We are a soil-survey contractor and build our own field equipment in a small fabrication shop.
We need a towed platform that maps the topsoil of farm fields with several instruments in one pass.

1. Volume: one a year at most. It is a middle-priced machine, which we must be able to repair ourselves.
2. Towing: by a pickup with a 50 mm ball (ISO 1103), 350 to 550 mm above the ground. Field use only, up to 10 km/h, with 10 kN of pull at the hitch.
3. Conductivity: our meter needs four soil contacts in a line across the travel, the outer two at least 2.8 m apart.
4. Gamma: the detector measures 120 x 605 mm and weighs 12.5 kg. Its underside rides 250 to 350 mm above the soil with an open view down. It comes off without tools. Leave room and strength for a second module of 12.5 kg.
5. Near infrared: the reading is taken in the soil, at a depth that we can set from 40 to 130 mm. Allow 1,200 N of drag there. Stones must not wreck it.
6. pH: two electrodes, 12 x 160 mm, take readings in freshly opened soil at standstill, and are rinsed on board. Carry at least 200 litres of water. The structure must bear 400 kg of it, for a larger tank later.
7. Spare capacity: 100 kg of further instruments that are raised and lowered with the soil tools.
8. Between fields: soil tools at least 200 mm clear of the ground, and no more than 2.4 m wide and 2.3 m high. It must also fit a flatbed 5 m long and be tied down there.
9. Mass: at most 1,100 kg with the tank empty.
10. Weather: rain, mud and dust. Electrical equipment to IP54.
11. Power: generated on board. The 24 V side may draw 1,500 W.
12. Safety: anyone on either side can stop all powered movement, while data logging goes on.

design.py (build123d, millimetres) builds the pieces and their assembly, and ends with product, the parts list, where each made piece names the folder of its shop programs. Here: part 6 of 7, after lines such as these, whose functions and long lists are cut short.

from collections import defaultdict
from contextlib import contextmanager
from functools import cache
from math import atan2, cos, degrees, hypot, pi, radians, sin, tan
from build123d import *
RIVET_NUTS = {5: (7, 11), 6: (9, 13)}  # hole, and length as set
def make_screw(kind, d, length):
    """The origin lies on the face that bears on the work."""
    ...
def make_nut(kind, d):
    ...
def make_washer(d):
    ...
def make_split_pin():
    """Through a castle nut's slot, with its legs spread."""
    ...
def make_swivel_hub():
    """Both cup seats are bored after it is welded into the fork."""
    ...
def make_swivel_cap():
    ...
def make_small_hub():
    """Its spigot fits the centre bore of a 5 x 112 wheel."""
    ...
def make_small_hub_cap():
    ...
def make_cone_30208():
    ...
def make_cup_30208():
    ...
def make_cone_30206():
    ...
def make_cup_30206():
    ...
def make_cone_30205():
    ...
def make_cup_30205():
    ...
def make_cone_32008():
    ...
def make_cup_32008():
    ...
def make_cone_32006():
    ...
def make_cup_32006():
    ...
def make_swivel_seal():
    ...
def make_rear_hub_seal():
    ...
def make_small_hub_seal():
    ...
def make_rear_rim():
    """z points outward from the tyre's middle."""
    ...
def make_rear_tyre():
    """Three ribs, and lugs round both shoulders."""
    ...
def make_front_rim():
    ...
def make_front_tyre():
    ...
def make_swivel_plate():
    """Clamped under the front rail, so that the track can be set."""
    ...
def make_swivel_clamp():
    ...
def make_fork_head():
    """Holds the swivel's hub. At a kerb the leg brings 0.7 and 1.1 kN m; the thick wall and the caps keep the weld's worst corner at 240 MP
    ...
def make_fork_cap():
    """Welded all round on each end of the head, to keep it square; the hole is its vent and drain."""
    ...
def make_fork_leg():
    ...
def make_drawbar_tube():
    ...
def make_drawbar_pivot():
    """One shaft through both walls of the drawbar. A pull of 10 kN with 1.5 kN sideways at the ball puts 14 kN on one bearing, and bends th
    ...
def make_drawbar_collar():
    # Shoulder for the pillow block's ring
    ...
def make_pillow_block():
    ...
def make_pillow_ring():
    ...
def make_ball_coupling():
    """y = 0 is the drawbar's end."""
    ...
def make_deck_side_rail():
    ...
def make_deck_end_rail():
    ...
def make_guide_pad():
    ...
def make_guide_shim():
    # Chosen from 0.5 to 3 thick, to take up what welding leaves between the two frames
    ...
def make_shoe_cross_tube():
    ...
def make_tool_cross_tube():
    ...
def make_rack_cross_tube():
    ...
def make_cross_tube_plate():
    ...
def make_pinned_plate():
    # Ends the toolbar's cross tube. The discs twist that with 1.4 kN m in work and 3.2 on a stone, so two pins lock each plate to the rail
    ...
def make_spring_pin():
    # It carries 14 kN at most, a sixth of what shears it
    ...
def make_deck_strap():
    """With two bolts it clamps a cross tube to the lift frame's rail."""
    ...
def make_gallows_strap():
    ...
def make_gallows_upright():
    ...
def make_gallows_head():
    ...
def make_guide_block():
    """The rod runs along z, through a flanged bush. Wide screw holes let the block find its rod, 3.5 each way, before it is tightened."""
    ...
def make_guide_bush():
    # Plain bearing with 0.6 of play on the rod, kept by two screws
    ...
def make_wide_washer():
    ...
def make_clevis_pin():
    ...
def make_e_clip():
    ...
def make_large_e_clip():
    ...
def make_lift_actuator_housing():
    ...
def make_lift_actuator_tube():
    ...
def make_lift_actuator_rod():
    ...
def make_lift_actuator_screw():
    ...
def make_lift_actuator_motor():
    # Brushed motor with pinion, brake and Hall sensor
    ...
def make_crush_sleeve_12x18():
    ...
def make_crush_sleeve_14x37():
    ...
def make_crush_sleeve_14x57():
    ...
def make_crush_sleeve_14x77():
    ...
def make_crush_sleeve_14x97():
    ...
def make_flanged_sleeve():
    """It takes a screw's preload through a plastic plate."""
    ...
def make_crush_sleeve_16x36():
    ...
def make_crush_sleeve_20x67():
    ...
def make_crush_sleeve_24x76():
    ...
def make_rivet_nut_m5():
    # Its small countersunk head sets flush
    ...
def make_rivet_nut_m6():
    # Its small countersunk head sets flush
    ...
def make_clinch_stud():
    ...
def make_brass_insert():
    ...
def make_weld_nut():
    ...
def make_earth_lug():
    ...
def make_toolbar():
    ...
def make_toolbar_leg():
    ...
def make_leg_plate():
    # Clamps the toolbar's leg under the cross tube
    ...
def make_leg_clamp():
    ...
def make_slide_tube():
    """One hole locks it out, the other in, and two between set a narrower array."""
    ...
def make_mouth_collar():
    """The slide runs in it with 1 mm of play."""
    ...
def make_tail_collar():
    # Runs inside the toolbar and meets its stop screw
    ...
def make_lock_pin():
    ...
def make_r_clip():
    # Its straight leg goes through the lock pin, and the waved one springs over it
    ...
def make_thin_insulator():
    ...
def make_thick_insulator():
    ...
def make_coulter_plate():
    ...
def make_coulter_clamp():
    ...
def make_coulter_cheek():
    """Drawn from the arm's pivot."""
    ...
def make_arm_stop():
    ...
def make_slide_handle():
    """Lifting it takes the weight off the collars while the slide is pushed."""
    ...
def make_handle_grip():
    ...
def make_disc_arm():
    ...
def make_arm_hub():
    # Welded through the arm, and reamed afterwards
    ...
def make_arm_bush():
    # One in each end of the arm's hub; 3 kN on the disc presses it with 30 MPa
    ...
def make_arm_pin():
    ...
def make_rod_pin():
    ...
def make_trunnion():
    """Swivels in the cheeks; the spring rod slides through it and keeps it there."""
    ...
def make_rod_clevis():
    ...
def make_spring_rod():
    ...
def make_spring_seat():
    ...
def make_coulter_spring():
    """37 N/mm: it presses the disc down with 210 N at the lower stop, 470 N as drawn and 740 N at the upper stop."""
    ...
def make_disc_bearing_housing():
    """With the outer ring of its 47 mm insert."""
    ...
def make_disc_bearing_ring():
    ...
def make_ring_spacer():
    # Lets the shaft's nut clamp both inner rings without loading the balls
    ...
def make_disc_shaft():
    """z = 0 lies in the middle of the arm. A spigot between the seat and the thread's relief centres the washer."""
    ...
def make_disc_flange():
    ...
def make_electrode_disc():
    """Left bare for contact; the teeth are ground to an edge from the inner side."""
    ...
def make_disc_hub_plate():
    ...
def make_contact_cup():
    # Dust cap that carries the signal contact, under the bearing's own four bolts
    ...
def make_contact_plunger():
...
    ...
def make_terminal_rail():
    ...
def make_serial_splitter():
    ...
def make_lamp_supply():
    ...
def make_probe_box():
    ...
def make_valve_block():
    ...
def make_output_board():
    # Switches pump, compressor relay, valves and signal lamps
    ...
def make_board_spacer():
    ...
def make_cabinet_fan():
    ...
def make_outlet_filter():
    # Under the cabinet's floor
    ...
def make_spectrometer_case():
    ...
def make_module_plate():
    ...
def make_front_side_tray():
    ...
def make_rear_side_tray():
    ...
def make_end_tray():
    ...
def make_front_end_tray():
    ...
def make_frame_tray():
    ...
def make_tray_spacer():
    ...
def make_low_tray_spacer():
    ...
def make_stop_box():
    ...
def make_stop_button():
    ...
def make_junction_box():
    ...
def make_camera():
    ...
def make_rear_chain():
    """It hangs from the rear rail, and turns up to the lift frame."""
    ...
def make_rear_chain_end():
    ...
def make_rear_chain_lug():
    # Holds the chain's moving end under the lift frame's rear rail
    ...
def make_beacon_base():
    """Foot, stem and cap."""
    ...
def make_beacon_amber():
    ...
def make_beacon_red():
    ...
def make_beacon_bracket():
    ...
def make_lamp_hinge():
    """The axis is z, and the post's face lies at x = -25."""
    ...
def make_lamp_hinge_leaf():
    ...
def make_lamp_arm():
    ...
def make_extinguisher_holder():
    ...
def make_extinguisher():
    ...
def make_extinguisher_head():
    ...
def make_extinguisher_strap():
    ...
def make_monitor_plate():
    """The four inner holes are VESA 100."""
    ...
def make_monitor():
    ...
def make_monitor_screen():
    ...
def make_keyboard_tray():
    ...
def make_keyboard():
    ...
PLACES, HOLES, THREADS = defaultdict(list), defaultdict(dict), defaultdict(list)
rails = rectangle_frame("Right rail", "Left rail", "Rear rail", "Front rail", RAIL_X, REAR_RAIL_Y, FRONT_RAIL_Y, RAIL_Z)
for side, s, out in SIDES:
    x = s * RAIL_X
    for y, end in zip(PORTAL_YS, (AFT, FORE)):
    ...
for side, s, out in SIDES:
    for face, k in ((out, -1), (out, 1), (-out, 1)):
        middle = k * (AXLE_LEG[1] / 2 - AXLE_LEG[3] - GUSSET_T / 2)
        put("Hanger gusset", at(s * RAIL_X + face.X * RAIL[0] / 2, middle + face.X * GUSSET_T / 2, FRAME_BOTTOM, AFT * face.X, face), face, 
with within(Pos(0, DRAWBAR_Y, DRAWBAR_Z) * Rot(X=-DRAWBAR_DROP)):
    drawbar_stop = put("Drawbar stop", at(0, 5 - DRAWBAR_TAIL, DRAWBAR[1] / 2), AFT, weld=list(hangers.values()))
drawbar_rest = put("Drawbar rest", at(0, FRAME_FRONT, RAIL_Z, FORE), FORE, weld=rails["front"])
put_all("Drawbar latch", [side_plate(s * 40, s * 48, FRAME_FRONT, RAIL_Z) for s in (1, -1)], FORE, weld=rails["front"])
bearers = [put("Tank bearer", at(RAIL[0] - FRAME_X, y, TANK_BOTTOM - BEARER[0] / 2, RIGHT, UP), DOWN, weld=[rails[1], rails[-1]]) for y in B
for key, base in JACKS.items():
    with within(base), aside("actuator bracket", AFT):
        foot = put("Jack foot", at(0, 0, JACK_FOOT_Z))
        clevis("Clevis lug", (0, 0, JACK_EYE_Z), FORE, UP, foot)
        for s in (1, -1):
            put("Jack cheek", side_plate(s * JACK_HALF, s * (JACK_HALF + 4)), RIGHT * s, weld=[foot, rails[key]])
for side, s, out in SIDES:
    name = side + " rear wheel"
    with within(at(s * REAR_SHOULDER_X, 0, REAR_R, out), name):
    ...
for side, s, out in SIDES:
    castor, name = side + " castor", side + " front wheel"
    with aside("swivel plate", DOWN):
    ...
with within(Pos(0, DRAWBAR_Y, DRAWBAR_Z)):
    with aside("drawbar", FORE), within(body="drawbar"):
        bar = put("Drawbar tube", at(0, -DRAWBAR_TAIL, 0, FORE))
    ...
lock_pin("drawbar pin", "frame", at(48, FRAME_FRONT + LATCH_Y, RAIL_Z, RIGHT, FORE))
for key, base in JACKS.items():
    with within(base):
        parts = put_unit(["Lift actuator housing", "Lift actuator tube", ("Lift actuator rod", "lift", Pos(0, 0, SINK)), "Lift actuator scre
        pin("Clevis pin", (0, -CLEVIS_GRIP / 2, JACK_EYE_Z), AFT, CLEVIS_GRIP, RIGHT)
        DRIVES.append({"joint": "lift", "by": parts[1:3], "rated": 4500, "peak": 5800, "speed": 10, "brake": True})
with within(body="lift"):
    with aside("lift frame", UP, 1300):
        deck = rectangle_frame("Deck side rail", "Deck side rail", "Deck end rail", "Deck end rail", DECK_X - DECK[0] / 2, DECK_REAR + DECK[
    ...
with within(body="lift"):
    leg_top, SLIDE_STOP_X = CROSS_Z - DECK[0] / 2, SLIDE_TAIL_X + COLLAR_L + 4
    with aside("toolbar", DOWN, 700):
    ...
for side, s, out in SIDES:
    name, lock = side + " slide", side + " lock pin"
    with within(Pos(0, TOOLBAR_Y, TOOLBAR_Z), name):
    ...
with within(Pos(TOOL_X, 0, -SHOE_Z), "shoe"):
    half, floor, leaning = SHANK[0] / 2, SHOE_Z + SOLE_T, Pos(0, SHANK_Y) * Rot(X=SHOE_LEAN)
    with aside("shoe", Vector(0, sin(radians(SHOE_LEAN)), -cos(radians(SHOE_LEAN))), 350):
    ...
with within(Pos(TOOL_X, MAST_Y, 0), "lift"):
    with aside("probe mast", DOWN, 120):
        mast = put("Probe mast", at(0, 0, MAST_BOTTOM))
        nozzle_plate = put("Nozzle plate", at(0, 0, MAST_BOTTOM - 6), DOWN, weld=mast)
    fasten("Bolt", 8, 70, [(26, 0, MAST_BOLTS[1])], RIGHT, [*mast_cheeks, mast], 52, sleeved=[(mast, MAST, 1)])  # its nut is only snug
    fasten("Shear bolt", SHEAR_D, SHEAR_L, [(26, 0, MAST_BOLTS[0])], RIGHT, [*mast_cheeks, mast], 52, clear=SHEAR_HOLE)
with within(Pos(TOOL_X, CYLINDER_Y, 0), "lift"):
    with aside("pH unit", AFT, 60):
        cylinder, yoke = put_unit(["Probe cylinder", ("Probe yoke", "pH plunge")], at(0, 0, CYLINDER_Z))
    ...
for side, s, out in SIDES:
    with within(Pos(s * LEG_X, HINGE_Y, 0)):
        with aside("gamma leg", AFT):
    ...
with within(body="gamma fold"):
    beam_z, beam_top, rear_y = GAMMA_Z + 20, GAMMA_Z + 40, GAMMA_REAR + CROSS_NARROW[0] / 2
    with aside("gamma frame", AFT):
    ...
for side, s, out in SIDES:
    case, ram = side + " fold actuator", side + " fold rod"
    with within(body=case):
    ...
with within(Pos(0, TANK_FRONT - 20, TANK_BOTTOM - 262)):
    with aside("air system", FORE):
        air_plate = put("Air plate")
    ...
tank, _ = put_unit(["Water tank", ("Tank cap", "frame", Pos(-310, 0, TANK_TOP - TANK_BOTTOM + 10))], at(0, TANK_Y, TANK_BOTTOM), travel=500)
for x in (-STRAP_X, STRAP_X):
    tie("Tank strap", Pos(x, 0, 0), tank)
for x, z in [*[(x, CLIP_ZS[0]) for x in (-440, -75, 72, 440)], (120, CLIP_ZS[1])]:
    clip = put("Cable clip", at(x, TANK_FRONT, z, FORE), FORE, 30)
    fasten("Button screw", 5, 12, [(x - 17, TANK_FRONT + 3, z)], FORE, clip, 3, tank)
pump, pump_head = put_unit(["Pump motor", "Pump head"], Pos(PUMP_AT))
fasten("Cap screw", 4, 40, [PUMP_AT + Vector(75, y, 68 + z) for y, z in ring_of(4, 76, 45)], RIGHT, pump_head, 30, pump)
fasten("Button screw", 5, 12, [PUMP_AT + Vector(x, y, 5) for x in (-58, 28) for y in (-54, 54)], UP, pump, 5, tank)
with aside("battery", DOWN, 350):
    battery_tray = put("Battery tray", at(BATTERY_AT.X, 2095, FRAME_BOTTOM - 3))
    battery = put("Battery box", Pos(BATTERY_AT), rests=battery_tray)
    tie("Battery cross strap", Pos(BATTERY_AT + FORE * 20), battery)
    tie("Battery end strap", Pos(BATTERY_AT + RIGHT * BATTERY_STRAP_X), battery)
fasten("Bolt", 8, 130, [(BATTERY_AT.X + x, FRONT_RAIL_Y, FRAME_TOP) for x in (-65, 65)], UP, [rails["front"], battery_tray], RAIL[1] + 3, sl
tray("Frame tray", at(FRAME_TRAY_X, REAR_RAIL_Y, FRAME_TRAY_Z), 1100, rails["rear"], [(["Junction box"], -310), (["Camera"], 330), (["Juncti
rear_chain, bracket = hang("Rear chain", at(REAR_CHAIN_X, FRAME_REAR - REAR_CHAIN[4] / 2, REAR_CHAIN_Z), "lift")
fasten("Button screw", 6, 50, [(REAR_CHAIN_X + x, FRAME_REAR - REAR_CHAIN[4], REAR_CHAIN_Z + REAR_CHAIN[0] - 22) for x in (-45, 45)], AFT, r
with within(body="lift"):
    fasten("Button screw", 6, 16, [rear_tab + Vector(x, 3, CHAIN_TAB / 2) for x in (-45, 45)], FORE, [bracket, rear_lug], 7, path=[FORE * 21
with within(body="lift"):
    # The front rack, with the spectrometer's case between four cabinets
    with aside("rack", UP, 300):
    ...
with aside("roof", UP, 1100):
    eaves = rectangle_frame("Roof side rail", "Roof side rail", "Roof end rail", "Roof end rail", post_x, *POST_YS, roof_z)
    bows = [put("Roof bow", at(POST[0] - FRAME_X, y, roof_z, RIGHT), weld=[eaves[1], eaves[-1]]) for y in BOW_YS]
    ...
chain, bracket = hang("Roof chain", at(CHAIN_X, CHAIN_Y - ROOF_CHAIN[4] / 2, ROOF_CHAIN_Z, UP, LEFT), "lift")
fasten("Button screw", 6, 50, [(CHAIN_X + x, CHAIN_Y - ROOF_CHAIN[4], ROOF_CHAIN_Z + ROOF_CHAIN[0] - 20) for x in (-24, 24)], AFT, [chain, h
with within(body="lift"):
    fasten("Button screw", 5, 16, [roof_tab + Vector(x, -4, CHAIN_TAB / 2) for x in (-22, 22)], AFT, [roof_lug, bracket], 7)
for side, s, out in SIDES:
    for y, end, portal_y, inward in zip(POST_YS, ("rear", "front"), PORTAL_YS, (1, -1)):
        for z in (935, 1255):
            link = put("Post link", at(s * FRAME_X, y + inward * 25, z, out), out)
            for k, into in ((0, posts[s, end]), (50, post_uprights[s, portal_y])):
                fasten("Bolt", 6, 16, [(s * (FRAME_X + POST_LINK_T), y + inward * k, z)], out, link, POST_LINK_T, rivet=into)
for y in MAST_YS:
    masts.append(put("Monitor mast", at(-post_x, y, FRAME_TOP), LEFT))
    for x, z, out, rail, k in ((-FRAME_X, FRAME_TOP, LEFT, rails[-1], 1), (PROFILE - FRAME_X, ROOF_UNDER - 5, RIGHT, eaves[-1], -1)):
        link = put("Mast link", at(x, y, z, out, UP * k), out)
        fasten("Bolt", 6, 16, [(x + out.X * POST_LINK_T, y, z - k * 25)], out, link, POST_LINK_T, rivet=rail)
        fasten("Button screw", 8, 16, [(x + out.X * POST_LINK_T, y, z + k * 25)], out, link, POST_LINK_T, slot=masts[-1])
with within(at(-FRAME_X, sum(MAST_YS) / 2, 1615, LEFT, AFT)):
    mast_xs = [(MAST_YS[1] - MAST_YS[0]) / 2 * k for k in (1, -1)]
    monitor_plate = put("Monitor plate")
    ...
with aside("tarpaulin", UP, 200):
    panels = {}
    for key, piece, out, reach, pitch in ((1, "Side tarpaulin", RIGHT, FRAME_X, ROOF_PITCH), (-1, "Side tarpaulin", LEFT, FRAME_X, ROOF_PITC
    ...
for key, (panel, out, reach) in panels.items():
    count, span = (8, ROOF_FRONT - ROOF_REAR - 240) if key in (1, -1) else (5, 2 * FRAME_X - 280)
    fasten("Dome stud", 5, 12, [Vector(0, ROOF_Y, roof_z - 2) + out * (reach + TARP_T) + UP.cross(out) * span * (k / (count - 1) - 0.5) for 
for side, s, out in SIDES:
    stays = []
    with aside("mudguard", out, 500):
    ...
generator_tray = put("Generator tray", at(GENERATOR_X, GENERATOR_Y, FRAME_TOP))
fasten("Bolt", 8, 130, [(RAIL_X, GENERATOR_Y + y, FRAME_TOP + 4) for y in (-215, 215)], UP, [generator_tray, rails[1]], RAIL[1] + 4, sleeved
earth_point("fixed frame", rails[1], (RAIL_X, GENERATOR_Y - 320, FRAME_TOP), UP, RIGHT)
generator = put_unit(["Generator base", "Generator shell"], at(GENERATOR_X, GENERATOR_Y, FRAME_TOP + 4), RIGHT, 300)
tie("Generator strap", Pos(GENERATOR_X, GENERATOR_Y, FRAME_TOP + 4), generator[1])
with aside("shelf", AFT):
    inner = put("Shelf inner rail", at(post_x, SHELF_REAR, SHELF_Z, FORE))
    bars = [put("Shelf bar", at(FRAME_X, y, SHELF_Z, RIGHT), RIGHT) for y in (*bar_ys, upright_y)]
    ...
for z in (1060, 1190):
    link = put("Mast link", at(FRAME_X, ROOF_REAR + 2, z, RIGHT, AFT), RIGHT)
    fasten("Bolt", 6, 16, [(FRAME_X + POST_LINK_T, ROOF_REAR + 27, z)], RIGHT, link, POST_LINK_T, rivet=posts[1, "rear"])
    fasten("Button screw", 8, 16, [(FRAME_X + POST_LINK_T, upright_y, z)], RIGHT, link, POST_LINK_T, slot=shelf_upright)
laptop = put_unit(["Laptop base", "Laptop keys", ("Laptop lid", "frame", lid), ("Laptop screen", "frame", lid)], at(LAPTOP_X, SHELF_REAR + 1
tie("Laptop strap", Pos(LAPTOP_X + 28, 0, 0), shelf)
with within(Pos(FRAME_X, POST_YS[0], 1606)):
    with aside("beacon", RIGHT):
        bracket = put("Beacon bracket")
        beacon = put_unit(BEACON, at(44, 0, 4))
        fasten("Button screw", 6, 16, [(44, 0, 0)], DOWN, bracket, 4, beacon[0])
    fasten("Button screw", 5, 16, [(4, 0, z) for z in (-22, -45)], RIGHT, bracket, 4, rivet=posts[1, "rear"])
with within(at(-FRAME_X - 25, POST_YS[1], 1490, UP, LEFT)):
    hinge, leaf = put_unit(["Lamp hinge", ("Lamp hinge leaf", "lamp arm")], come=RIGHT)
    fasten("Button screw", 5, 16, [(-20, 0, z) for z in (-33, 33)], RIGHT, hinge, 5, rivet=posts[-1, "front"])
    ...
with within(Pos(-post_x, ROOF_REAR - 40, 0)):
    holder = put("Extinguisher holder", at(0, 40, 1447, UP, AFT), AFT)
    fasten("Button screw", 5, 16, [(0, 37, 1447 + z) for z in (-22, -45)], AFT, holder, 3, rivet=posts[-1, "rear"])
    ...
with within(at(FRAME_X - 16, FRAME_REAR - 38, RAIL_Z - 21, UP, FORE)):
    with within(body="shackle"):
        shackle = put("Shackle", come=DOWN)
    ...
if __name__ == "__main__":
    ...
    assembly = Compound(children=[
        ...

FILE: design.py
        *[place * make_split_pin() for place in PLACES["Split pin"]],  # Split pin
        *[place * make_swivel_hub() for place in PLACES["Swivel hub"]],  # Swivel hub
        *[place * make_swivel_cap() for place in PLACES["Swivel cap"]],  # Swivel cap
        *[place * make_small_hub() for place in PLACES["Small hub"]],  # Small hub
        *[place * make_small_hub_cap() for place in PLACES["Small hub cap"]],  # Small hub cap
        *[place * make_cone_30208() for place in PLACES["Cone 30208"]],  # Cone 30208
        *[place * make_cup_30208() for place in PLACES["Cup 30208"]],  # Cup 30208
        *[place * make_cone_30206() for place in PLACES["Cone 30206"]],  # Cone 30206
        *[place * make_cup_30206() for place in PLACES["Cup 30206"]],  # Cup 30206
        *[place * make_cone_30205() for place in PLACES["Cone 30205"]],  # Cone 30205
        *[place * make_cup_30205() for place in PLACES["Cup 30205"]],  # Cup 30205
        *[place * make_cone_32008() for place in PLACES["Cone 32008"]],  # Cone 32008
        *[place * make_cup_32008() for place in PLACES["Cup 32008"]],  # Cup 32008
        *[place * make_cone_32006() for place in PLACES["Cone 32006"]],  # Cone 32006
        *[place * make_cup_32006() for place in PLACES["Cup 32006"]],  # Cup 32006
        *[place * make_swivel_seal() for place in PLACES["Swivel seal"]],  # Swivel seal
        *[place * make_rear_hub_seal() for place in PLACES["Rear hub seal"]],  # Rear hub seal
        *[place * make_small_hub_seal() for place in PLACES["Small hub seal"]],  # Small hub seal
        *[place * make_rear_rim() for place in PLACES["Rear rim"]],  # Rear rim
        *[place * make_rear_tyre() for place in PLACES["Rear tyre"]],  # Rear tyre
        *[place * make_front_rim() for place in PLACES["Front rim"]],  # Front rim
        *[place * make_front_tyre() for place in PLACES["Front tyre"]],  # Front tyre
        *[place * make_swivel_plate() for place in PLACES["Swivel plate"]],  # Swivel plate
        *[place * make_swivel_clamp() for place in PLACES["Swivel clamp"]],  # Swivel clamp
        *[place * make_fork_head() for place in PLACES["Fork head"]],  # Fork head
        *[place * make_fork_cap() for place in PLACES["Fork cap"]],  # Fork cap
        *[place * make_fork_leg() for place in PLACES["Fork leg"]],  # Fork leg
        *[place * make_drawbar_tube() for place in PLACES["Drawbar tube"]],  # Drawbar tube
        *[place * make_drawbar_pivot() for place in PLACES["Drawbar pivot"]],  # Drawbar pivot
        *[place * make_drawbar_collar() for place in PLACES["Drawbar collar"]],  # Drawbar collar
        *[place * make_pillow_block() for place in PLACES["Pillow block"]],  # Pillow block
        *[place * make_pillow_ring() for place in PLACES["Pillow ring"]],  # Pillow ring
        *[place * make_ball_coupling() for place in PLACES["Ball coupling"]],  # Ball coupling
        *[place * make_deck_side_rail() for place in PLACES["Deck side rail"]],  # Deck side rail
        *[place * make_deck_end_rail() for place in PLACES["Deck end rail"]],  # Deck end rail
        *[place * make_guide_pad() for place in PLACES["Guide pad"]],  # Guide pad
        *[place * make_guide_shim() for place in PLACES["Guide shim"]],  # Guide shim
        *[place * make_shoe_cross_tube() for place in PLACES["Shoe cross tube"]],  # Shoe cross tube
        *[place * make_tool_cross_tube() for place in PLACES["Tool cross tube"]],  # Tool cross tube
        *[place * make_rack_cross_tube() for place in PLACES["Rack cross tube"]],  # Rack cross tube
        *[place * make_cross_tube_plate() for place in PLACES["Cross tube plate"]],  # Cross tube plate
        *[place * make_pinned_plate() for place in PLACES["Pinned plate"]],  # Pinned plate
        *[place * make_spring_pin() for place in PLACES["Spring pin"]],  # Spring pin
        *[place * make_deck_strap() for place in PLACES["Deck strap"]],  # Deck strap
        *[place * make_gallows_strap() for place in PLACES["Gallows strap"]],  # Gallows strap
        *[place * make_gallows_upright() for place in PLACES["Gallows upright"]],  # Gallows upright
        *[place * make_gallows_head() for place in PLACES["Gallows head"]],  # Gallows head
        *[place * make_guide_block() for place in PLACES["Guide block"]],  # Guide block
        *[place * make_guide_bush() for place in PLACES["Guide bush"]],  # Guide bush
        *[place * make_wide_washer() for place in PLACES["Wide washer"]],  # Wide washer
        *[place * make_clevis_pin() for place in PLACES["Clevis pin"]],  # Clevis pin
        *[place * make_e_clip() for place in PLACES["E-clip"]],  # E-clip
        *[place * make_large_e_clip() for place in PLACES["Large E-clip"]],  # Large E-clip
        *[place * make_lift_actuator_housing() for place in PLACES["Lift actuator housing"]],  # Lift actuator housing
        *[place * make_lift_actuator_tube() for place in PLACES["Lift actuator tube"]],  # Lift actuator tube
        *[place * make_lift_actuator_rod() for place in PLACES["Lift actuator rod"]],  # Lift actuator rod
        *[place * make_lift_actuator_screw() for place in PLACES["Lift actuator screw"]],  # Lift actuator screw
        *[place * make_lift_actuator_motor() for place in PLACES["Lift actuator motor"]],  # Lift actuator motor
        *[place * make_crush_sleeve_12x18() for place in PLACES["Crush sleeve 12x18"]],  # Crush sleeve 12x18
        *[place * make_crush_sleeve_14x37() for place in PLACES["Crush sleeve 14x37"]],  # Crush sleeve 14x37
        *[place * make_crush_sleeve_14x57() for place in PLACES["Crush sleeve 14x57"]],  # Crush sleeve 14x57
        *[place * make_crush_sleeve_14x77() for place in PLACES["Crush sleeve 14x77"]],  # Crush sleeve 14x77
        *[place * make_crush_sleeve_14x97() for place in PLACES["Crush sleeve 14x97"]],  # Crush sleeve 14x97
        *[place * make_flanged_sleeve() for place in PLACES["Flanged sleeve"]],  # Flanged sleeve
        *[place * make_crush_sleeve_16x36() for place in PLACES["Crush sleeve 16x36"]],  # Crush sleeve 16x36
        *[place * make_crush_sleeve_20x67() for place in PLACES["Crush sleeve 20x67"]],  # Crush sleeve 20x67
        *[place * make_crush_sleeve_24x76() for place in PLACES["Crush sleeve 24x76"]],  # Crush sleeve 24x76
        *[place * make_rivet_nut_m5() for place in PLACES["Rivet nut M5"]],  # Rivet nut M5
        *[place * make_rivet_nut_m6() for place in PLACES["Rivet nut M6"]],  # Rivet nut M6
        *[place * make_clinch_stud() for place in PLACES["Clinch stud"]],  # Clinch stud

        *[place * make_brass_insert() for place in PLACES["Brass insert"]],  # Brass insert
        *[place * make_weld_nut() for place in PLACES["Weld nut"]],  # Weld nut
        *[place * make_earth_lug() for place in PLACES["Earth lug"]],  # Earth lug
        *[place * make_toolbar() for place in PLACES["Toolbar"]],  # Toolbar
        *[place * make_toolbar_leg() for place in PLACES["Toolbar leg"]],  # Toolbar leg
        *[place * make_leg_plate() for place in PLACES["Leg plate"]],  # Leg plate
        *[place * make_leg_clamp() for place in PLACES["Leg clamp"]],  # Leg clamp
        *[place * make_slide_tube() for place in PLACES["Slide tube"]],  # Slide tube
        *[place * make_mouth_collar() for place in PLACES["Mouth collar"]],  # Mouth collar
        *[place * make_tail_collar() for place in PLACES["Tail collar"]],  # Tail collar
        *[place * make_lock_pin() for place in PLACES["Lock pin"]],  # Lock pin
        *[place * make_r_clip() for place in PLACES["R-clip"]],  # R-clip
        *[place * make_thin_insulator() for place in PLACES["Thin insulator"]],  # Thin insulator
        *[place * make_thick_insulator() for place in PLACES["Thick insulator"]],  # Thick insulator
        *[place * make_coulter_plate() for place in PLACES["Coulter plate"]],  # Coulter plate
        *[place * make_coulter_clamp() for place in PLACES["Coulter clamp"]],  # Coulter clamp
        *[place * make_coulter_cheek() for place in PLACES["Coulter cheek"]],  # Coulter cheek
        *[place * make_arm_stop() for place in PLACES["Arm stop"]],  # Arm stop
        *[place * make_slide_handle() for place in PLACES["Slide handle"]],  # Slide handle
        *[place * make_handle_grip() for place in PLACES["Handle grip"]],  # Handle grip
        *[place * make_disc_arm() for place in PLACES["Disc arm"]],  # Disc arm
        *[place * make_arm_hub() for place in PLACES["Arm hub"]],  # Arm hub
        *[place * make_arm_bush() for place in PLACES["Arm bush"]],  # Arm bush
        *[place * make_arm_pin() for place in PLACES["Arm pin"]],  # Arm pin
        *[place * make_rod_pin() for place in PLACES["Rod pin"]],  # Rod pin
        *[place * make_trunnion() for place in PLACES["Trunnion"]],  # Trunnion
        *[place * make_rod_clevis() for place in PLACES["Rod clevis"]],  # Rod clevis
        *[place * make_spring_rod() for place in PLACES["Spring rod"]],  # Spring rod
        *[place * make_spring_seat() for place in PLACES["Spring seat"]],  # Spring seat
        *[place * make_coulter_spring() for place in PLACES["Coulter spring"]],  # Coulter spring
        *[place * make_disc_bearing_housing() for place in PLACES["Disc bearing housing"]],  # Disc bearing housing
        *[place * make_disc_bearing_ring() for place in PLACES["Disc bearing ring"]],  # Disc bearing ring
        *[place * make_ring_spacer() for place in PLACES["Ring spacer"]],  # Ring spacer
        *[place * make_disc_shaft() for place in PLACES["Disc shaft"]],  # Disc shaft
        *[place * make_disc_flange() for place in PLACES["Disc flange"]],  # Disc flange
        *[place * make_electrode_disc() for place in PLACES["Electrode disc"]],  # Electrode disc
        *[place * make_disc_hub_plate() for place in PLACES["Disc hub plate"]],  # Disc hub plate
        *[place * make_contact_cup() for place in PLACES["Contact cup"]],  # Contact cup
        *[place * make_contact_plunger() for place in PLACES["Contact plunger"]],  # Contact plunger
        *[place * make_slide_chain() for place in PLACES["Slide chain"]],  # Slide chain
        *[place * make_slide_chain_end() for place in PLACES["Slide chain end"]],  # Slide chain end
        *[place * make_slide_chain_lug() for place in PLACES["Slide chain lug"]],  # Slide chain lug
        *[place * make_tool_carrier() for place in PLACES["Tool carrier"]],  # Tool carrier
        *[place * make_rack_carrier() for place in PLACES["Rack carrier"]],  # Rack carrier
        *[place * make_shoe_cheek() for place in PLACES["Shoe cheek"]],  # Shoe cheek
        *[place * make_shoe_hanger() for place in PLACES["Shoe hanger"]],  # Shoe hanger
        *[place * make_link_stop() for place in PLACES["Link stop"]],  # Link stop
        *[place * make_hanger_lug() for place in PLACES["Hanger lug"]],  # Hanger lug
        *[place * make_shoe_shank() for place in PLACES["Shoe shank"]],  # Shoe shank
        *[place * make_shoe_knuckle() for place in PLACES["Shoe knuckle"]],  # Shoe knuckle
        *[place * make_shank_lug() for place in PLACES["Shank lug"]],  # Shank lug
        *[place * make_shoe_link() for place in PLACES["Shoe link"]],  # Shoe link
        *[place * make_link_pin() for place in PLACES["Link pin"]],  # Link pin
        *[place * make_link_bush() for place in PLACES["Link bush"]],  # Link bush
        *[place * make_gas_spring_tube() for place in PLACES["Gas spring tube"]],  # Gas spring tube
        *[place * make_gas_spring_rod() for place in PLACES["Gas spring rod"]],  # Gas spring rod
        *[place * make_shoe_stay() for place in PLACES["Shoe stay"]],  # Shoe stay
        *[place * make_stay_spacer() for place in PLACES["Stay spacer"]],  # Stay spacer
        *[place * make_shoe_side() for place in PLACES["Shoe side"]],  # Shoe side
        *[place * make_shoe_nose() for place in PLACES["Shoe nose"]],  # Shoe nose
        *[place * make_shoe_sole() for place in PLACES["Shoe sole"]],  # Shoe sole
        *[place * make_sapphire_window() for place in PLACES["Sapphire window"]],  # Sapphire window
        *[place * make_optical_block() for place in PLACES["Optical block"]],  # Optical block
        *[place * make_halogen_lamp() for place in PLACES["Halogen lamp"]],  # Halogen lamp
        *[place * make_fibre_collimator() for place in PLACES["Fibre collimator"]],  # Fibre collimator
        *[place * make_fibre_clamp() for place in PLACES["Fibre clamp"]],  # Fibre clamp
        *[place * make_probe_mast() for place in PLACES["Probe mast"]],  # Probe mast
        *[place * make_mast_cheek() for place in PLACES["Mast cheek"]],  # Mast cheek
        *[place * make_nozzle_plate() for place in PLACES["Nozzle plate"]],  # Nozzle plate
        *[place * make_rinse_nozzle() for place in PLACES["Rinse nozzle"]],  # Rinse nozzle
        *[place * make_probe_cylinder() for place in PLACES["Probe cylinder"]],  # Probe cylinder
        *[place * make_probe_yoke() for place in PLACES["Probe yoke"]],  # Probe yoke
        *[place * make_probe_slide() for place in PLACES["Probe slide"]],  # Probe slide
        *[place * make_probe_rib() for place in PLACES["Probe rib"]],  # Probe rib
        *[place * make_probe_holder() for place in PLACES["Probe holder"]],  # Probe holder
        *[place * make_probe_cap() for place in PLACES["Probe cap"]],  # Probe cap
        *[place * make_antimony_electrode() for place in PLACES["Antimony electrode"]],  # Antimony electrode
        *[place * make_gamma_leg() for place in PLACES["Gamma leg"]],  # Gamma leg
        *[place * make_gamma_lug() for place in PLACES["Gamma lug"]],  # Gamma lug
        *[place * make_hinge_strap() for place in PLACES["Hinge strap"]],  # Hinge strap
        *[place * make_hinge_shim() for place in PLACES["Hinge shim"]],  # Hinge shim
        *[place * make_hinge_pin() for place in PLACES["Hinge pin"]],  # Hinge pin
        *[place * make_hinge_bush() for place in PLACES["Hinge bush"]],  # Hinge bush
        *[place * make_gamma_upright() for place in PLACES["Gamma upright"]],  # Gamma upright
        *[place * make_gamma_foot() for place in PLACES["Gamma foot"]],  # Gamma foot
        *[place * make_gamma_gusset() for place in PLACES["Gamma gusset"]],  # Gamma gusset
        *[place * make_gamma_web() for place in PLACES["Gamma web"]],  # Gamma web
        *[place * make_gamma_front_beam() for place in PLACES["Gamma front beam"]],  # Gamma front beam
        *[place * make_gamma_rear_beam() for place in PLACES["Gamma rear beam"]],  # Gamma rear beam
        *[place * make_gamma_side() for place in PLACES["Gamma side"]],  # Gamma side
        *[place * make_gamma_doubler() for place in PLACES["Gamma doubler"]],  # Gamma doubler
        *[place * make_fold_stud() for place in PLACES["Fold stud"]],  # Fold stud
        *[place * make_fold_pin() for place in PLACES["Fold pin"]],  # Fold pin
        *[place * make_fold_spacer() for place in PLACES["Fold spacer"]],  # Fold spacer
        *[place * make_detector_strip() for place in PLACES["Detector strip"]],  # Detector strip
        *[place * make_fold_actuator_housing() for place in PLACES["Fold actuator housing"]],  # Fold actuator housing
        *[place * make_fold_actuator_tube() for place in PLACES["Fold actuator tube"]],  # Fold actuator tube
        *[place * make_fold_actuator_rod() for place in PLACES["Fold actuator rod"]],  # Fold actuator rod
        *[place * make_fold_actuator_screw() for place in PLACES["Fold actuator screw"]],  # Fold actuator screw
        *[place * make_fold_actuator_motor() for place in PLACES["Fold actuator motor"]],  # Fold actuator motor
        *[place * make_detector_tube() for place in PLACES["Detector tube"]],  # Detector tube
        *[place * make_detector_crystal() for place in PLACES["Detector crystal"]],  # Detector crystal
        *[place * make_detector_end_ring() for place in PLACES["Detector end ring"]],  # Detector end ring
        *[place * make_detector_end_cap() for place in PLACES["Detector end cap"]],  # Detector end cap
        *[place * make_detector_foot() for place in PLACES["Detector foot"]],  # Detector foot
        *[place * make_toggle_clamp() for place in PLACES["Toggle clamp"]],  # Toggle clamp
        *[place * make_toggle_handle() for place in PLACES["Toggle handle"]],  # Toggle handle
        *[place * make_detector_plug() for place in PLACES["Detector plug"]],  # Detector plug
        *[place * make_sonar_holder() for place in PLACES["Sonar holder"]],  # Sonar holder
        *[place * make_sonar_plate() for place in PLACES["Sonar plate"]],  # Sonar plate
        *[place * make_ultrasonic_sensor() for place in PLACES["Ultrasonic sensor"]],  # Ultrasonic sensor
        *[place * make_gamma_catch() for place in PLACES["Gamma catch"]],  # Gamma catch
        *[place * make_draw_latch() for place in PLACES["Draw latch"]],  # Draw latch
        *[place * make_roof_post() for place in PLACES["Roof post"]],  # Roof post
        *[place * make_beacon_post() for place in PLACES["Beacon post"]],  # Beacon post
        *[place * make_lamp_arm_post() for place in PLACES["Lamp arm post"]],  # Lamp arm post
        *[place * make_roof_side_rail() for place in PLACES["Roof side rail"]],  # Roof side rail
        *[place * make_roof_end_rail() for place in PLACES["Roof end rail"]],  # Roof end rail
        *[place * make_knee_brace() for place in PLACES["Knee brace"]],  # Knee brace
        *[place * make_roof_bow() for place in PLACES["Roof bow"]],  # Roof bow
        *[place * make_ridge_stud() for place in PLACES["Ridge stud"]],  # Ridge stud
        *[place * make_ridge_tube() for place in PLACES["Ridge tube"]],  # Ridge tube
        *[place * make_post_link() for place in PLACES["Post link"]],  # Post link
        *[place * make_mast_link() for place in PLACES["Mast link"]],  # Mast link
        *[place * make_side_tarpaulin() for place in PLACES["Side tarpaulin"]],  # Side tarpaulin
        *[place * make_end_tarpaulin() for place in PLACES["End tarpaulin"]],  # End tarpaulin
        *[place * make_receiver_plate() for place in PLACES["Receiver plate"]],  # Receiver plate
        *[place * make_satellite_receiver() for place in PLACES["Satellite receiver"]],  # Satellite receiver
        *[place * make_chain_hanger() for place in PLACES["Chain hanger"]],  # Chain hanger
        *[place * make_roof_chain() for place in PLACES["Roof chain"]],  # Roof chain
        *[place * make_roof_chain_end() for place in PLACES["Roof chain end"]],  # Roof chain end
        *[place * make_roof_chain_lug() for place in PLACES["Roof chain lug"]],  # Roof chain lug
        *[place * make_mudguard() for place in PLACES["Mudguard"]],  # Mudguard
        *[place * make_mudguard_stay() for place in PLACES["Mudguard stay"]],  # Mudguard stay
        *[place * make_wheel_chock() for place in PLACES["Wheel chock"]],  # Wheel chock
        *[place * make_water_tank() for place in PLACES["Water tank"]],  # Water tank
        *[place * make_tank_cap() for place in PLACES["Tank cap"]],  # Tank cap
        *[place * make_cable_clip() for place in PLACES["Cable clip"]],  # Cable clip
        *[place * make_tank_strap() for place in PLACES["Tank strap"]],  # Tank strap
        *[place * make_pump_motor() for place in PLACES["Pump motor"]],  # Pump motor
        *[place * make_pump_head() for place in PLACES["Pump head"]],  # Pump head
        *[place * make_air_plate() for place in PLACES["Air plate"]],  # Air plate
        *[place * make_compressor() for place in PLACES["Compressor"]],  # Compressor
        *[place * make_air_accumulator() for place in PLACES["Air accumulator"]],  # Air accumulator
        *[place * make_battery_tray() for place in PLACES["Battery tray"]],  # Battery tray
        *[place * make_battery_box() for place in PLACES["Battery box"]],  # Battery box
        *[place * make_battery_cross_strap() for place in PLACES["Battery cross strap"]],  # Battery cross strap
        *[place * make_battery_end_strap() for place in PLACES["Battery end strap"]],  # Battery end strap
        *[place * make_generator_tray() for place in PLACES["Generator tray"]],  # Generator tray
        *[place * make_generator_shell() for place in PLACES["Generator shell"]],  # Generator shell
        *[place * make_generator_base() for place in PLACES["Generator base"]],  # Generator base
        *[place * make_generator_strap() for place in PLACES["Generator strap"]],  # Generator strap
        *[place * make_rack_upright() for place in PLACES["Rack upright"]],  # Rack upright
        *[place * make_rack_rail() for place in PLACES["Rack rail"]],  # Rack rail
        *[place * make_rack_bar() for place in PLACES["Rack bar"]],  # Rack bar
        *[place * make_module_base() for place in PLACES["Module base"]],  # Module base
        *[place * make_module_upright() for place in PLACES["Module upright"]],  # Module upright
        *[place * make_tall_module_upright() for place in PLACES["Tall module upright"]],  # Tall module upright
        *[place * make_monitor_mast() for place in PLACES["Monitor mast"]],  # Monitor mast
        *[place * make_shelf_upright() for place in PLACES["Shelf upright"]],  # Shelf upright
        *[place * make_shelf_stanchion() for place in PLACES["Shelf stanchion"]],  # Shelf stanchion
        *[place * make_shelf_inner_rail() for place in PLACES["Shelf inner rail"]],  # Shelf inner rail
        *[place * make_shelf_outer_rail() for place in PLACES["Shelf outer rail"]],  # Shelf outer rail
        *[place * make_shelf_bar() for place in PLACES["Shelf bar"]],  # Shelf bar
        *[place * make_profile_cap() for place in PLACES["Profile cap"]],  # Profile cap
        *[place * make_slot_nut() for place in PLACES["Slot nut"]],  # Slot nut
        *[place * make_shelf_gusset() for place in PLACES["Shelf gusset"]],  # Shelf gusset
        *[place * make_shelf_plate() for place in PLACES["Shelf plate"]],  # Shelf plate
        *[place * make_laptop_base() for place in PLACES["Laptop base"]],  # Laptop base
        *[place * make_laptop_keys() for place in PLACES["Laptop keys"]],  # Laptop keys
        *[place * make_laptop_lid() for place in PLACES["Laptop lid"]],  # Laptop lid
        *[place * make_laptop_screen() for place in PLACES["Laptop screen"]],  # Laptop screen
        *[place * make_laptop_strap() for place in PLACES["Laptop strap"]],  # Laptop strap
        *[place * make_wide_cabinet() for place in PLACES["Wide cabinet"]],  # Wide cabinet
        *[place * make_computer_cabinet() for place in PLACES["Computer cabinet"]],  # Computer cabinet
        *[place * make_narrow_cabinet() for place in PLACES["Narrow cabinet"]],  # Narrow cabinet
        *[place * make_mains_cabinet() for place in PLACES["Mains cabinet"]],  # Mains cabinet
        *[place * make_optics_cabinet() for place in PLACES["Optics cabinet"]],  # Optics cabinet
        *[place * make_slim_cabinet() for place in PLACES["Slim cabinet"]],  # Slim cabinet
        *[place * make_wide_door() for place in PLACES["Wide door"]],  # Wide door
        *[place * make_control_door() for place in PLACES["Control door"]],  # Control door
        *[place * make_narrow_door() for place in PLACES["Narrow door"]],  # Narrow door
        *[place * make_mains_door() for place in PLACES["Mains door"]],  # Mains door
        *[place * make_slim_door() for place in PLACES["Slim door"]],  # Slim door
        *[place * make_door_handle() for place in PLACES["Door handle"]],  # Door handle
        *[place * make_door_lock() for place in PLACES["Door lock"]],  # Door lock
        *[place * make_lock_insert() for place in PLACES["Lock insert"]],  # Lock insert
        *[place * make_lock_wing() for place in PLACES["Lock wing"]],  # Lock wing
        *[place * make_lock_tongue() for place in PLACES["Lock tongue"]],  # Lock tongue
        *[place * make_door_pin() for place in PLACES["Door pin"]],  # Door pin
        *[place * make_door_terminal() for place in PLACES["Door terminal"]],  # Door terminal
        *[place * make_double_button() for place in PLACES["Double button"]],  # Double button
        *[place * make_control_plate() for place in PLACES["Control plate"]],  # Control plate
        *[place * make_computer_plate() for place in PLACES["Computer plate"]],  # Computer plate
        *[place * make_mains_plate() for place in PLACES["Mains plate"]],  # Mains plate
        *[place * make_signal_plate() for place in PLACES["Signal plate"]],  # Signal plate
        *[place * make_optics_plate() for place in PLACES["Optics plate"]],  # Optics plate
        *[place * make_green_button() for place in PLACES["Green button"]],  # Green button
        *[place * make_red_button() for place in PLACES["Red button"]],  # Red button
        *[place * make_pilot_lamp() for place in PLACES["Pilot lamp"]],  # Pilot lamp
        *[place * make_panel_meter() for place in PLACES["Panel meter"]],  # Panel meter
        *[place * make_white_lamp() for place in PLACES["White lamp"]],  # White lamp
        *[place * make_green_lamp() for place in PLACES["Green lamp"]],  # Green lamp
        *[place * make_red_lamp() for place in PLACES["Red lamp"]],  # Red lamp
        *[place * make_blue_button() for place in PLACES["Blue button"]],  # Blue button
        *[place * make_main_switch() for place in PLACES["Main switch"]],  # Main switch
        *[place * make_isolator_knob() for place in PLACES["Isolator knob"]],  # Isolator knob
        *[place * make_button_nut() for place in PLACES["Button nut"]],  # Button nut
        *[place * make_motor_driver() for place in PLACES["Motor driver"]],  # Motor driver
        *[place * make_safety_relay() for place in PLACES["Safety relay"]],  # Safety relay
        *[place * make_drive_contactor() for place in PLACES["Drive contactor"]],  # Drive contactor
        *[place * make_relay_terminal() for place in PLACES["Relay terminal"]],  # Relay terminal
        *[place * make_fuse_block() for place in PLACES["Fuse block"]],  # Fuse block
        *[place * make_power_supply() for place in PLACES["Power supply"]],  # Power supply
        *[place * make_mains_protection() for place in PLACES["Mains protection"]],  # Mains protection
        *[place * make_computer() for place in PLACES["Computer"]],  # Computer
        *[place * make_conductivity_meter() for place in PLACES["Conductivity meter"]],  # Conductivity meter
        *[place * make_terminal_rail() for place in PLACES["Terminal rail"]],  # Terminal rail
        *[place * make_serial_splitter() for place in PLACES["Serial splitter"]],  # Serial splitter
        *[place * make_lamp_supply() for place in PLACES["Lamp supply"]],  # Lamp supply
        *[place * make_probe_box() for place in PLACES["Probe box"]],  # Probe box
        *[place * make_valve_block() for place in PLACES["Valve block"]],  # Valve block
        *[place * make_output_board() for place in PLACES["Output board"]],  # Output board
        *[place * make_board_spacer() for place in PLACES["Board spacer"]],  # Board spacer
        *[place * make_cabinet_fan() for place in PLACES["Cabinet fan"]],  # Cabinet fan
        *[place * make_outlet_filter() for place in PLACES["Outlet filter"]],  # Outlet filter
        *[place * make_spectrometer_case() for place in PLACES["Spectrometer case"]],  # Spectrometer case
        *[place * make_module_plate() for place in PLACES["Module plate"]],  # Module plate
        *[place * make_front_side_tray() for place in PLACES["Front side tray"]],  # Front side tray

        *[place * make_rear_side_tray() for place in PLACES["Rear side tray"]],  # Rear side tray
        *[place * make_end_tray() for place in PLACES["End tray"]],  # End tray
        *[place * make_front_end_tray() for place in PLACES["Front end tray"]],  # Front end tray
        *[place * make_frame_tray() for place in PLACES["Frame tray"]],  # Frame tray
        *[place * make_tray_spacer() for place in PLACES["Tray spacer"]],  # Tray spacer
        *[place * make_low_tray_spacer() for place in PLACES["Low tray spacer"]],  # Low tray spacer
        *[place * make_stop_box() for place in PLACES["Stop box"]],  # Stop box
        *[place * make_stop_button() for place in PLACES["Stop button"]],  # Stop button
        *[place * make_junction_box() for place in PLACES["Junction box"]],  # Junction box
        *[place * make_camera() for place in PLACES["Camera"]],  # Camera
        *[place * make_rear_chain() for place in PLACES["Rear chain"]],  # Rear chain
        *[place * make_rear_chain_end() for place in PLACES["Rear chain end"]],  # Rear chain end
        *[place * make_rear_chain_lug() for place in PLACES["Rear chain lug"]],  # Rear chain lug
        *[place * make_beacon_base() for place in PLACES["Beacon base"]],  # Beacon base
        *[place * make_beacon_amber() for place in PLACES["Beacon amber"]],  # Beacon amber
        *[place * make_beacon_red() for place in PLACES["Beacon red"]],  # Beacon red
        *[place * make_beacon_bracket() for place in PLACES["Beacon bracket"]],  # Beacon bracket
        *[place * make_lamp_hinge() for place in PLACES["Lamp hinge"]],  # Lamp hinge
        *[place * make_lamp_hinge_leaf() for place in PLACES["Lamp hinge leaf"]],  # Lamp hinge leaf
        *[place * make_lamp_arm() for place in PLACES["Lamp arm"]],  # Lamp arm
        *[place * make_extinguisher_holder() for place in PLACES["Extinguisher holder"]],  # Extinguisher holder
        *[place * make_extinguisher() for place in PLACES["Extinguisher"]],  # Extinguisher
        *[place * make_extinguisher_head() for place in PLACES["Extinguisher head"]],  # Extinguisher head
        *[place * make_extinguisher_strap() for place in PLACES["Extinguisher strap"]],  # Extinguisher strap
        *[place * make_monitor_plate() for place in PLACES["Monitor plate"]],  # Monitor plate
        *[place * make_monitor() for place in PLACES["Monitor"]],  # Monitor
        *[place * make_monitor_screen() for place in PLACES["Monitor screen"]],  # Monitor screen
        *[place * make_keyboard_tray() for place in PLACES["Keyboard tray"]],  # Keyboard tray
        *[place * make_keyboard() for place in PLACES["Keyboard"]],  # Keyboard
        *[place * make_screw("Bolt", 6, 16) for place in PLACES["Bolt M6x16"]],  # Bolt M6x16
        *[place * make_screw("Bolt", 8, 25) for place in PLACES["Bolt M8x25"]],  # Bolt M8x25
        *[place * make_screw("Bolt", 8, 70) for place in PLACES["Bolt M8x70"]],  # Bolt M8x70
        *[place * make_screw("Bolt", 8, 80) for place in PLACES["Bolt M8x80"]],  # Bolt M8x80
        *[place * make_screw("Bolt", 8, 130) for place in PLACES["Bolt M8x130"]],  # Bolt M8x130
        *[place * make_screw("Bolt", 8, 170) for place in PLACES["Bolt M8x170"]],  # Bolt M8x170
        *[place * make_screw("Bolt", 10, 75) for place in PLACES["Bolt M10x75"]],  # Bolt M10x75
        *[place * make_screw("Bolt", 10, 120) for place in PLACES["Bolt M10x120"]],  # Bolt M10x120
        *[place * make_screw("Bolt", 10, 140) for place in PLACES["Bolt M10x140"]],  # Bolt M10x140
        *[place * make_screw("Bolt", 12, 100) for place in PLACES["Bolt M12x100"]],  # Bolt M12x100
        *[place * make_screw("Bolt", 16, 130) for place in PLACES["Bolt M16x130"]],  # Bolt M16x130
        *[place * make_screw("Button screw", 5, 8) for place in PLACES["Button screw M5x8"]],  # Button screw M5x8
        *[place * make_screw("Button screw", 5, 12) for place in PLACES["Button screw M5x12"]],  # Button screw M5x12
        *[place * make_screw("Button screw", 5, 16) for place in PLACES["Button screw M5x16"]],  # Button screw M5x16
        *[place * make_screw("Button screw", 6, 16) for place in PLACES["Button screw M6x16"]],  # Button screw M6x16
        *[place * make_screw("Button screw", 6, 40) for place in PLACES["Button screw M6x40"]],  # Button screw M6x40
        *[place * make_screw("Button screw", 6, 50) for place in PLACES["Button screw M6x50"]],  # Button screw M6x50
        *[place * make_screw("Button screw", 8, 16) for place in PLACES["Button screw M8x16"]],  # Button screw M8x16
        *[place * make_screw("Button screw", 8, 50) for place in PLACES["Button screw M8x50"]],  # Button screw M8x50
        *[place * make_screw("Button screw", 8, 60) for place in PLACES["Button screw M8x60"]],  # Button screw M8x60
        *[place * make_screw("Button screw", 10, 40) for place in PLACES["Button screw M10x40"]],  # Button screw M10x40
        *[place * make_screw("Cap screw", 3, 6) for place in PLACES["Cap screw M3x6"]],  # Cap screw M3x6
        *[place * make_screw("Cap screw", 4, 16) for place in PLACES["Cap screw M4x16"]],  # Cap screw M4x16
        *[place * make_screw("Cap screw", 4, 40) for place in PLACES["Cap screw M4x40"]],  # Cap screw M4x40
        *[place * make_screw("Cap screw", 8, 110) for place in PLACES["Cap screw M8x110"]],  # Cap screw M8x110
        *[place * make_nut("Castle nut", 20) for place in PLACES["Castle nut M20"]],  # Castle nut M20
        *[place * make_screw("Countersunk screw", 6, 20) for place in PLACES["Countersunk screw M6x20"]],  # Countersunk screw M6x20
        *[place * make_screw("Dome stud", 5, 12) for place in PLACES["Dome stud M5x12"]],  # Dome stud M5x12
        *[place * make_nut("Lock nut", 4) for place in PLACES["Lock nut M4"]],  # Lock nut M4
        *[place * make_nut("Lock nut", 5) for place in PLACES["Lock nut M5"]],  # Lock nut M5
        *[place * make_nut("Lock nut", 6) for place in PLACES["Lock nut M6"]],  # Lock nut M6
        *[place * make_nut("Lock nut", 8) for place in PLACES["Lock nut M8"]],  # Lock nut M8
        *[place * make_nut("Lock nut", 10) for place in PLACES["Lock nut M10"]],  # Lock nut M10
        *[place * make_nut("Lock nut", 12) for place in PLACES["Lock nut M12"]],  # Lock nut M12
        *[place * make_nut("Lock nut", 16) for place in PLACES["Lock nut M16"]],  # Lock nut M16
        *[place * make_nut("Nut", 12) for place in PLACES["Nut M12"]],  # Nut M12
        *[place * make_screw("Shear bolt", 4, 90) for place in PLACES["Shear bolt M4x90"]],  # Shear bolt M4x90
        *[place * make_washer(16) for place in PLACES["Washer M16"]],  # Washer M16
        *[place * make_washer(20) for place in PLACES["Washer M20"]],  # Washer M20
        *[place * make_screw("Wheel bolt", 12, 20) for place in PLACES["Wheel bolt M12x20"]],  # Wheel bolt M12x20
        *[place * make_nut("Wheel nut", 18) for place in PLACES["Wheel nut M18"]],  # Wheel nut M18
        *[place * make_screw("Wheel stud", 18, 45) for place in PLACES["Wheel stud M18x45"]],  # Wheel stud M18x45
    ])

    pieces = {
        "Right rail": {"folder": "right_rail", "material": "mild steel S235", "finish": "#eceae4 paint"},
        "Left rail": {"folder": "left_rail", "material": "mild steel S235", "finish": "#eceae4 paint"},
        "Rear rail": {"folder": "rear_rail", "material": "mild steel S235", "finish": "#eceae4 paint"},
        "Front rail": {"folder": "front_rail", "material": "mild steel S235", "finish": "#eceae4 paint"},
        "Portal upright": {"folder": "portal_upright", "material": "mild steel S235", "finish": "#eceae4 paint"},
        "Post upright": {"folder": "post_upright", "material": "mild steel S235", "finish": "#eceae4 paint"},
        "Portal head": {"folder": "portal_head", "material": "mild steel S235", "finish": "#eceae4 paint"},
        "Rod seat": {"folder": "rod_seat", "material": "mild steel S235", "finish": "#eceae4 paint"},
        "Guide rod": {"folder": "guide_rod", "material": "hardened shaft steel", "finish": "chrome"},
        "Rod cap": {"folder": "rod_cap", "material": "stainless steel 304", "finish": "stainless steel"},
        "Lashing eye": {"folder": "lashing_eye", "material": "mild steel S235", "finish": "#eceae4 paint"},
        "Axle leg": {"folder": "axle_leg", "material": "mild steel S235", "finish": "#eceae4 paint"},
        "Axle brace": {"folder": "axle_brace", "material": "structural steel S355", "finish": "#eceae4 paint"},
        "Drawbar hanger": {"folder": "drawbar_hanger", "material": "structural steel S355", "finish": "#eceae4 paint"},
        "Hanger gusset": {"folder": "hanger_gusset", "material": "structural steel S355", "finish": "#eceae4 paint"},
        "Drawbar stop": {"folder": "drawbar_stop", "material": "mild steel S235", "finish": "#eceae4 paint"},
        "Drawbar rest": {"folder": "drawbar_rest", "material": "mild steel S235", "finish": "#eceae4 paint"},
        "Hanger washer plate": {"folder": "hanger_washer_plate", "material": "mild steel S235", "finish": "#eceae4 paint"},
        "Drawbar latch": {"folder": "drawbar_latch", "material": "mild steel S235", "finish": "#eceae4 paint"},
        "Shackle": {"bought": "bow shackle 12 mm, 2 t", "finish": "zinc steel", "material": "steel", "grams": 330},
        "Shackle pin": {"bought": "screw pin M16 of the shackle", "finish": "zinc steel", "material": "steel", "grams": 90, "threads": [{"male": True, "d": 16, "pitch": 2, "from": [0, 0, -31], "to": [0, 0, -44]}]},
        "Tank bearer": {"folder": "tank_bearer", "material": "mild steel S235", "finish": "#eceae4 paint"},
        "Jack cheek": {"folder": "jack_cheek", "material": "mild steel S235", "finish": "#eceae4 paint"},
        "Jack foot": {"folder": "jack_foot", "material": "mild steel S235", "finish": "#eceae4 paint"},
        "Clevis lug": {"folder": "clevis_lug", "material": "mild steel S235", "finish": "#eceae4 paint"},
        "Rear stub axle": {"bought": "weld-in stub axle, 50 round, 1.3 t, for bearings 30208 and 30206", "finish": "#eceae4 paint", "material": "structural steel S355", "grams": 3500, "threads": [{"male": True, "d": 20, "pitch": 1.5, "from": [0, 0, 104], "to": [0, 0, 127]}]},
        "Rear hub": {"bought": "farm wheel hub, 6 studs on 205, spigot 160, for bearings 30208 and 30206", "finish": "#1c1c1e paint", "material": "steel", "grams": 7900},
        "Rear hub cap": {"bought": "press-in hub cap 62", "finish": "#1c1c1e paint", "material": "steel", "grams": 110},
        "Front stub axle": {"bought": "weld-in stub axle, 32 round, 375 kg, for two bearings 30205", "finish": "#eceae4 paint", "material": "structural steel S355", "grams": 1100, "threads": [{"male": True, "d": 20, "pitch": 1.5, "from": [0, 0, 73], "to": [0, 0, 96]}]},
        "King pin": {"folder": "king_pin", "material": "structural steel S355", "finish": "#eceae4 paint", "threads": [{"male": True, "d": 20, "pitch": 1.5, "from": [0, 0, 73], "to": [0, 0, 96]}]},
        "Split pin": {"bought": "split pin ISO 1234 4 x 36", "finish": "zinc steel", "material": "steel", "grams": 4, "set": True},
        "Swivel hub": {"folder": "swivel_hub", "material": "structural steel S355", "finish": "#eceae4 paint"},
        "Swivel cap": {"bought": "press-in hub cap 55", "finish": "#1c1c1e paint", "material": "steel", "grams": 70},
        "Small hub": {"bought": "trailer wheel hub, 5 x M12 x 1.5 on 112, for two bearings 30205", "finish": "#eceae4 paint", "material": "steel", "grams": 2600},
        "Small hub cap": {"bought": "press-in hub cap 52", "finish": "#1c1c1e paint", "material": "steel", "grams": 60},
        "Cone 30208": {"bought": "taper roller bearing 30208, 40 x 80 x 19.75", "finish": "steel", "grams": 260},
        "Cup 30208": {"bought": "taper roller bearing 30208, 40 x 80 x 19.75", "finish": "steel", "grams": 160},
        "Cone 30206": {"bought": "taper roller bearing 30206, 30 x 62 x 17.25", "finish": "steel", "grams": 140},
        "Cup 30206": {"bought": "taper roller bearing 30206, 30 x 62 x 17.25", "finish": "steel", "grams": 90},
        "Cone 30205": {"bought": "taper roller bearing 30205, 25 x 52 x 16.25", "finish": "steel", "grams": 95},
        "Cup 30205": {"bought": "taper roller bearing 30205, 25 x 52 x 16.25", "finish": "steel", "grams": 60},
        "Cone 32008": {"bought": "taper roller bearing 32008, 40 x 68 x 19", "finish": "steel", "grams": 180},
        "Cup 32008": {"bought": "taper roller bearing 32008, 40 x 68 x 19", "finish": "steel", "grams": 90},
        "Cone 32006": {"bought": "taper roller bearing 32006, 30 x 55 x 17", "finish": "steel", "grams": 115},
        "Cup 32006": {"bought": "taper roller bearing 32006, 30 x 55 x 17", "finish": "steel", "grams": 55},
        "Swivel seal": {"bought": "shaft seal 50 x 68 x 8 NBR", "finish": "black rubber", "material": "rubber NBR", "grams": 28},
        "Rear hub seal": {"bought": "shaft seal 50 x 80 x 8 NBR", "finish": "black rubber", "material": "rubber NBR", "grams": 45},
        "Small hub seal": {"bought": "shaft seal 32 x 52 x 7 NBR", "finish": "black rubber", "material": "rubber NBR", "grams": 18},
        "Rear rim": {"bought": "farm wheel 5.50F x 20, 6 holes on 205, with rib tyre 7.50-20", "finish": "#d9dadc paint", "material": "steel", "grams": 15000},
        "Rear tyre": {"bought": "farm wheel 5.50F x 20, 6 holes on 205, with rib tyre 7.50-20", "finish": "#3a3734 rubber", "material": "rubber NR", "grams": 21000},
        "Front rim": {"bought": "trailer wheel 5J x 14, 5 holes on 112, with tyre 165/70 R14", "finish": "#c9cbce paint", "material": "steel", "grams": 6500},
        "Front tyre": {"bought": "trailer wheel 5J x 14, 5 holes on 112, with tyre 165/70 R14", "finish": "#3a3734 rubber", "material": "rubber NR", "grams": 6200},
        "Swivel plate": {"folder": "swivel_plate", "material": "structural steel S355", "finish": "#eceae4 paint"},
        "Swivel clamp": {"folder": "swivel_clamp", "material": "structural steel S355", "finish": "#eceae4 paint"},
        "Fork head": {"folder": "fork_head", "material": "structural steel S355", "finish": "#eceae4 paint"},
        "Fork cap": {"folder": "fork_cap", "material": "mild steel S235", "finish": "#eceae4 paint"},
        "Fork leg": {"folder": "fork_leg", "material": "structural steel S355", "finish": "#eceae4 paint"},
        "Drawbar tube": {"folder": "drawbar_tube", "material": "mild steel S235", "finish": "#eceae4 paint"},
        "Drawbar pivot": {"folder": "drawbar_pivot", "material": "structural steel S355", "finish": "#eceae4 paint"},
        "Drawbar collar": {"folder": "drawbar_collar", "material": "stainless steel 304", "finish": "stainless steel"},
        "Pillow block": {"bought": "pillow block bearing UCP208, static rating 17.8 kN", "finish": "dark grey paint", "material": "cast iron", "grams": 1600},
        "Pillow ring": {"bought": "pillow block bearing UCP208, static rating 17.8 kN", "finish": "steel", "grams": 350},
        "Ball coupling": {"bought": "ball coupling for a 50 mm ball, ISO 1103, square 70", "finish": "zinc steel", "material": "steel", "grams": 2400},
        "Deck side rail": {"folder": "deck_side_rail", "material": "mild steel S235", "finish": "#1457b8 paint"},
        "Deck end rail": {"folder": "deck_end_rail", "material": "mild steel S235", "finish": "#1457b8 paint"},
        "Guide pad": {"folder": "guide_pad", "material": "mild steel S235", "finish": "#1457b8 paint"},
        "Guide shim": {"folder": "guide_shim", "material": "stainless steel 304", "finish": "stainless steel"},
        "Shoe cross tube": {"folder": "shoe_cross_tube", "material": "mild steel S235", "finish": "#1457b8 paint"},
        "Tool cross tube": {"folder": "tool_cross_tube", "material": "mild steel S235", "finish": "#1457b8 paint"},
        "Rack cross tube": {"folder": "rack_cross_tube", "material": "mild steel S235", "finish": "#1457b8 paint"},
        "Cross tube plate": {"folder": "cross_tube_plate", "material": "mild steel S235", "finish": "#1457b8 paint"},
        "Pinned plate": {"folder": "pinned_plate", "material": "mild steel S235", "finish": "#1457b8 paint"},
        "Spring pin": {"bought": "slotted spring pin ISO 8752 16 x 70", "finish": "blackened steel", "material": "spring steel", "grams": 65},
        "Deck strap": {"folder": "deck_strap", "material": "structural steel S355", "finish": "#1457b8 paint"},
        "Gallows strap": {"folder": "gallows_strap", "material": "structural steel S355", "finish": "#eceae4 paint"},
        "Gallows upright": {"folder": "gallows_upright", "material": "mild steel S235", "finish": "#eceae4 paint"},
        "Gallows head": {"folder": "gallows_head", "material": "mild steel S235", "finish": "#eceae4 paint"},
        "Guide block": {"folder": "guide_block", "material": "aluminium 6061-T6", "finish": "aluminium"},
        "Guide bush": {"folder": "guide_bush", "material": "acetal (POM)", "finish": "black plastic"},
        "Wide washer": {"bought": "wide washer ISO 7093 8, 8.4 x 24 x 2", "finish": "zinc steel", "material": "steel", "grams": 6},
        "Clevis pin": {"folder": "clevis_pin", "material": "stainless steel 304", "finish": "stainless steel"},
        "E-clip": {"bought": "DIN6799 9"},
        "Large E-clip": {"bought": "DIN6799 12"},
        "Lift actuator housing": {"bought": "linear actuator 24 V 13 A, 4.5 kN, 300 stroke, lead screw, brake, Hall feedback, plug-in lead, IP66", "finish": "black plastic", "material": "PA6-GF30", "grams": 900},
        "Lift actuator tube": {"bought": "linear actuator 24 V 13 A, 4.5 kN, 300 stroke, lead screw, brake, Hall feedback, plug-in lead, IP66", "finish": "aluminium", "material": "aluminium 6063-T6", "grams": 1000},
        "Lift actuator rod": {"bought": "linear actuator 24 V 13 A, 4.5 kN, 300 stroke, lead screw, brake, Hall feedback, plug-in lead, IP66", "finish": "stainless steel", "material": "stainless steel 304", "grams": 900},
        "Lift actuator screw": {"bought": "linear actuator 24 V 13 A, 4.5 kN, 300 stroke, lead screw, brake, Hall feedback, plug-in lead, IP66", "finish": "steel", "material": "steel", "grams": 750},
        "Lift actuator motor": {"bought": "linear actuator 24 V 13 A, 4.5 kN, 300 stroke, lead screw, brake, Hall feedback, plug-in lead, IP66", "finish": "zinc steel", "material": "steel", "grams": 1350},
        "Crush sleeve 12x18": {"folder": "crush_sleeve_12x18", "material": "stainless steel 304", "finish": "stainless steel"},
        "Crush sleeve 14x37": {"folder": "crush_sleeve_14x37", "material": "stainless steel 304", "finish": "stainless steel"},
        "Crush sleeve 14x57": {"folder": "crush_sleeve_14x57", "material": "stainless steel 304", "finish": "stainless steel"},
        "Crush sleeve 14x77": {"folder": "crush_sleeve_14x77", "material": "stainless steel 304", "finish": "stainless steel"},
        "Crush sleeve 14x97": {"folder": "crush_sleeve_14x97", "material": "stainless steel 304", "finish": "stainless steel"},
        "Flanged sleeve": {"bought": "flanged compression limiter for M10, 16 x 12", "finish": "stainless steel", "material": "stainless steel 304", "grams": 13},
        "Crush sleeve 16x36": {"folder": "crush_sleeve_16x36", "material": "stainless steel 304", "finish": "stainless steel"},
        "Crush sleeve 20x67": {"folder": "crush_sleeve_20x67", "material": "stainless steel 304", "finish": "stainless steel"},
        "Crush sleeve 24x76": {"folder": "crush_sleeve_24x76", "material": "stainless steel 304", "finish": "stainless steel"},
        "Rivet nut M5": {"bought": "blind rivet nut M5, knurled, small countersunk head", "finish": "stainless steel", "material": "stainless steel 304", "grams": 2, "set": True, "threads": [{"male": False, "d": 5, "pitch": 0.8, "from": [0, 0, -4.5], "to": [0, 0, -RIVET_NUTS[5][1]]}]},
        "Rivet nut M6": {"bought": "blind rivet nut M6, knurled, small countersunk head", "finish": "stainless steel", "material": "stainless steel 304", "grams": 3, "set": True, "threads": [{"male": False, "d": 6, "pitch": 1, "from": [0, 0, -4.5], "to": [0, 0, -RIVET_NUTS[6][1]]}]},
        "Clinch stud": {"bought": "STUD M5x15", "finish": "zinc steel"},
        "Brass insert": {"bought": "INSERT M5x6", "finish": "brass"},
        "Weld nut": {"bought": "hexagon weld nut DIN 929 M8", "finish": "#eceae4 paint", "material": "steel", "grams": 5, "threads": [{"male": False, "d": 8, "pitch": 1.25, "from": [0, 0, 0], "to": [0, 0, 6.5]}]},
        "Earth lug": {"bought": "ring terminal M5 for 2.5 mm2, with toothed washer, on bared metal", "finish": "tin", "material": "copper", "grams": 2},
        "Toolbar": {"folder": "toolbar", "material": "mild steel S235", "finish": "#eceae4 paint"},
        "Toolbar leg": {"folder": "toolbar_leg", "material": "mild steel S235", "finish": "#eceae4 paint"},
        "Leg plate": {"folder": "leg_plate", "material": "mild steel S235", "finish": "#eceae4 paint"},
        "Leg clamp": {"folder": "leg_clamp", "material": "structural steel S355", "finish": "#eceae4 paint"},
        "Slide tube": {"folder": "slide_tube", "material": "mild steel S235", "finish": "#eceae4 paint"},
        "Mouth collar": {"folder": "mouth_collar", "material": "acetal (POM)", "finish": "#7a2f22 plastic"},
        "Tail collar": {"folder": "tail_collar", "material": "acetal (POM)", "finish": "white plastic"},
        "Lock pin": {"bought": "hitch pin 12 x 100 with cross hole", "finish": "stainless steel", "material": "stainless steel 304", "grams": 150},
        "R-clip": {"bought": "R-clip DIN 11024, 3 mm wire, for 12 mm pins", "finish": "zinc steel", "material": "spring steel", "grams": 9, "flexible": True},
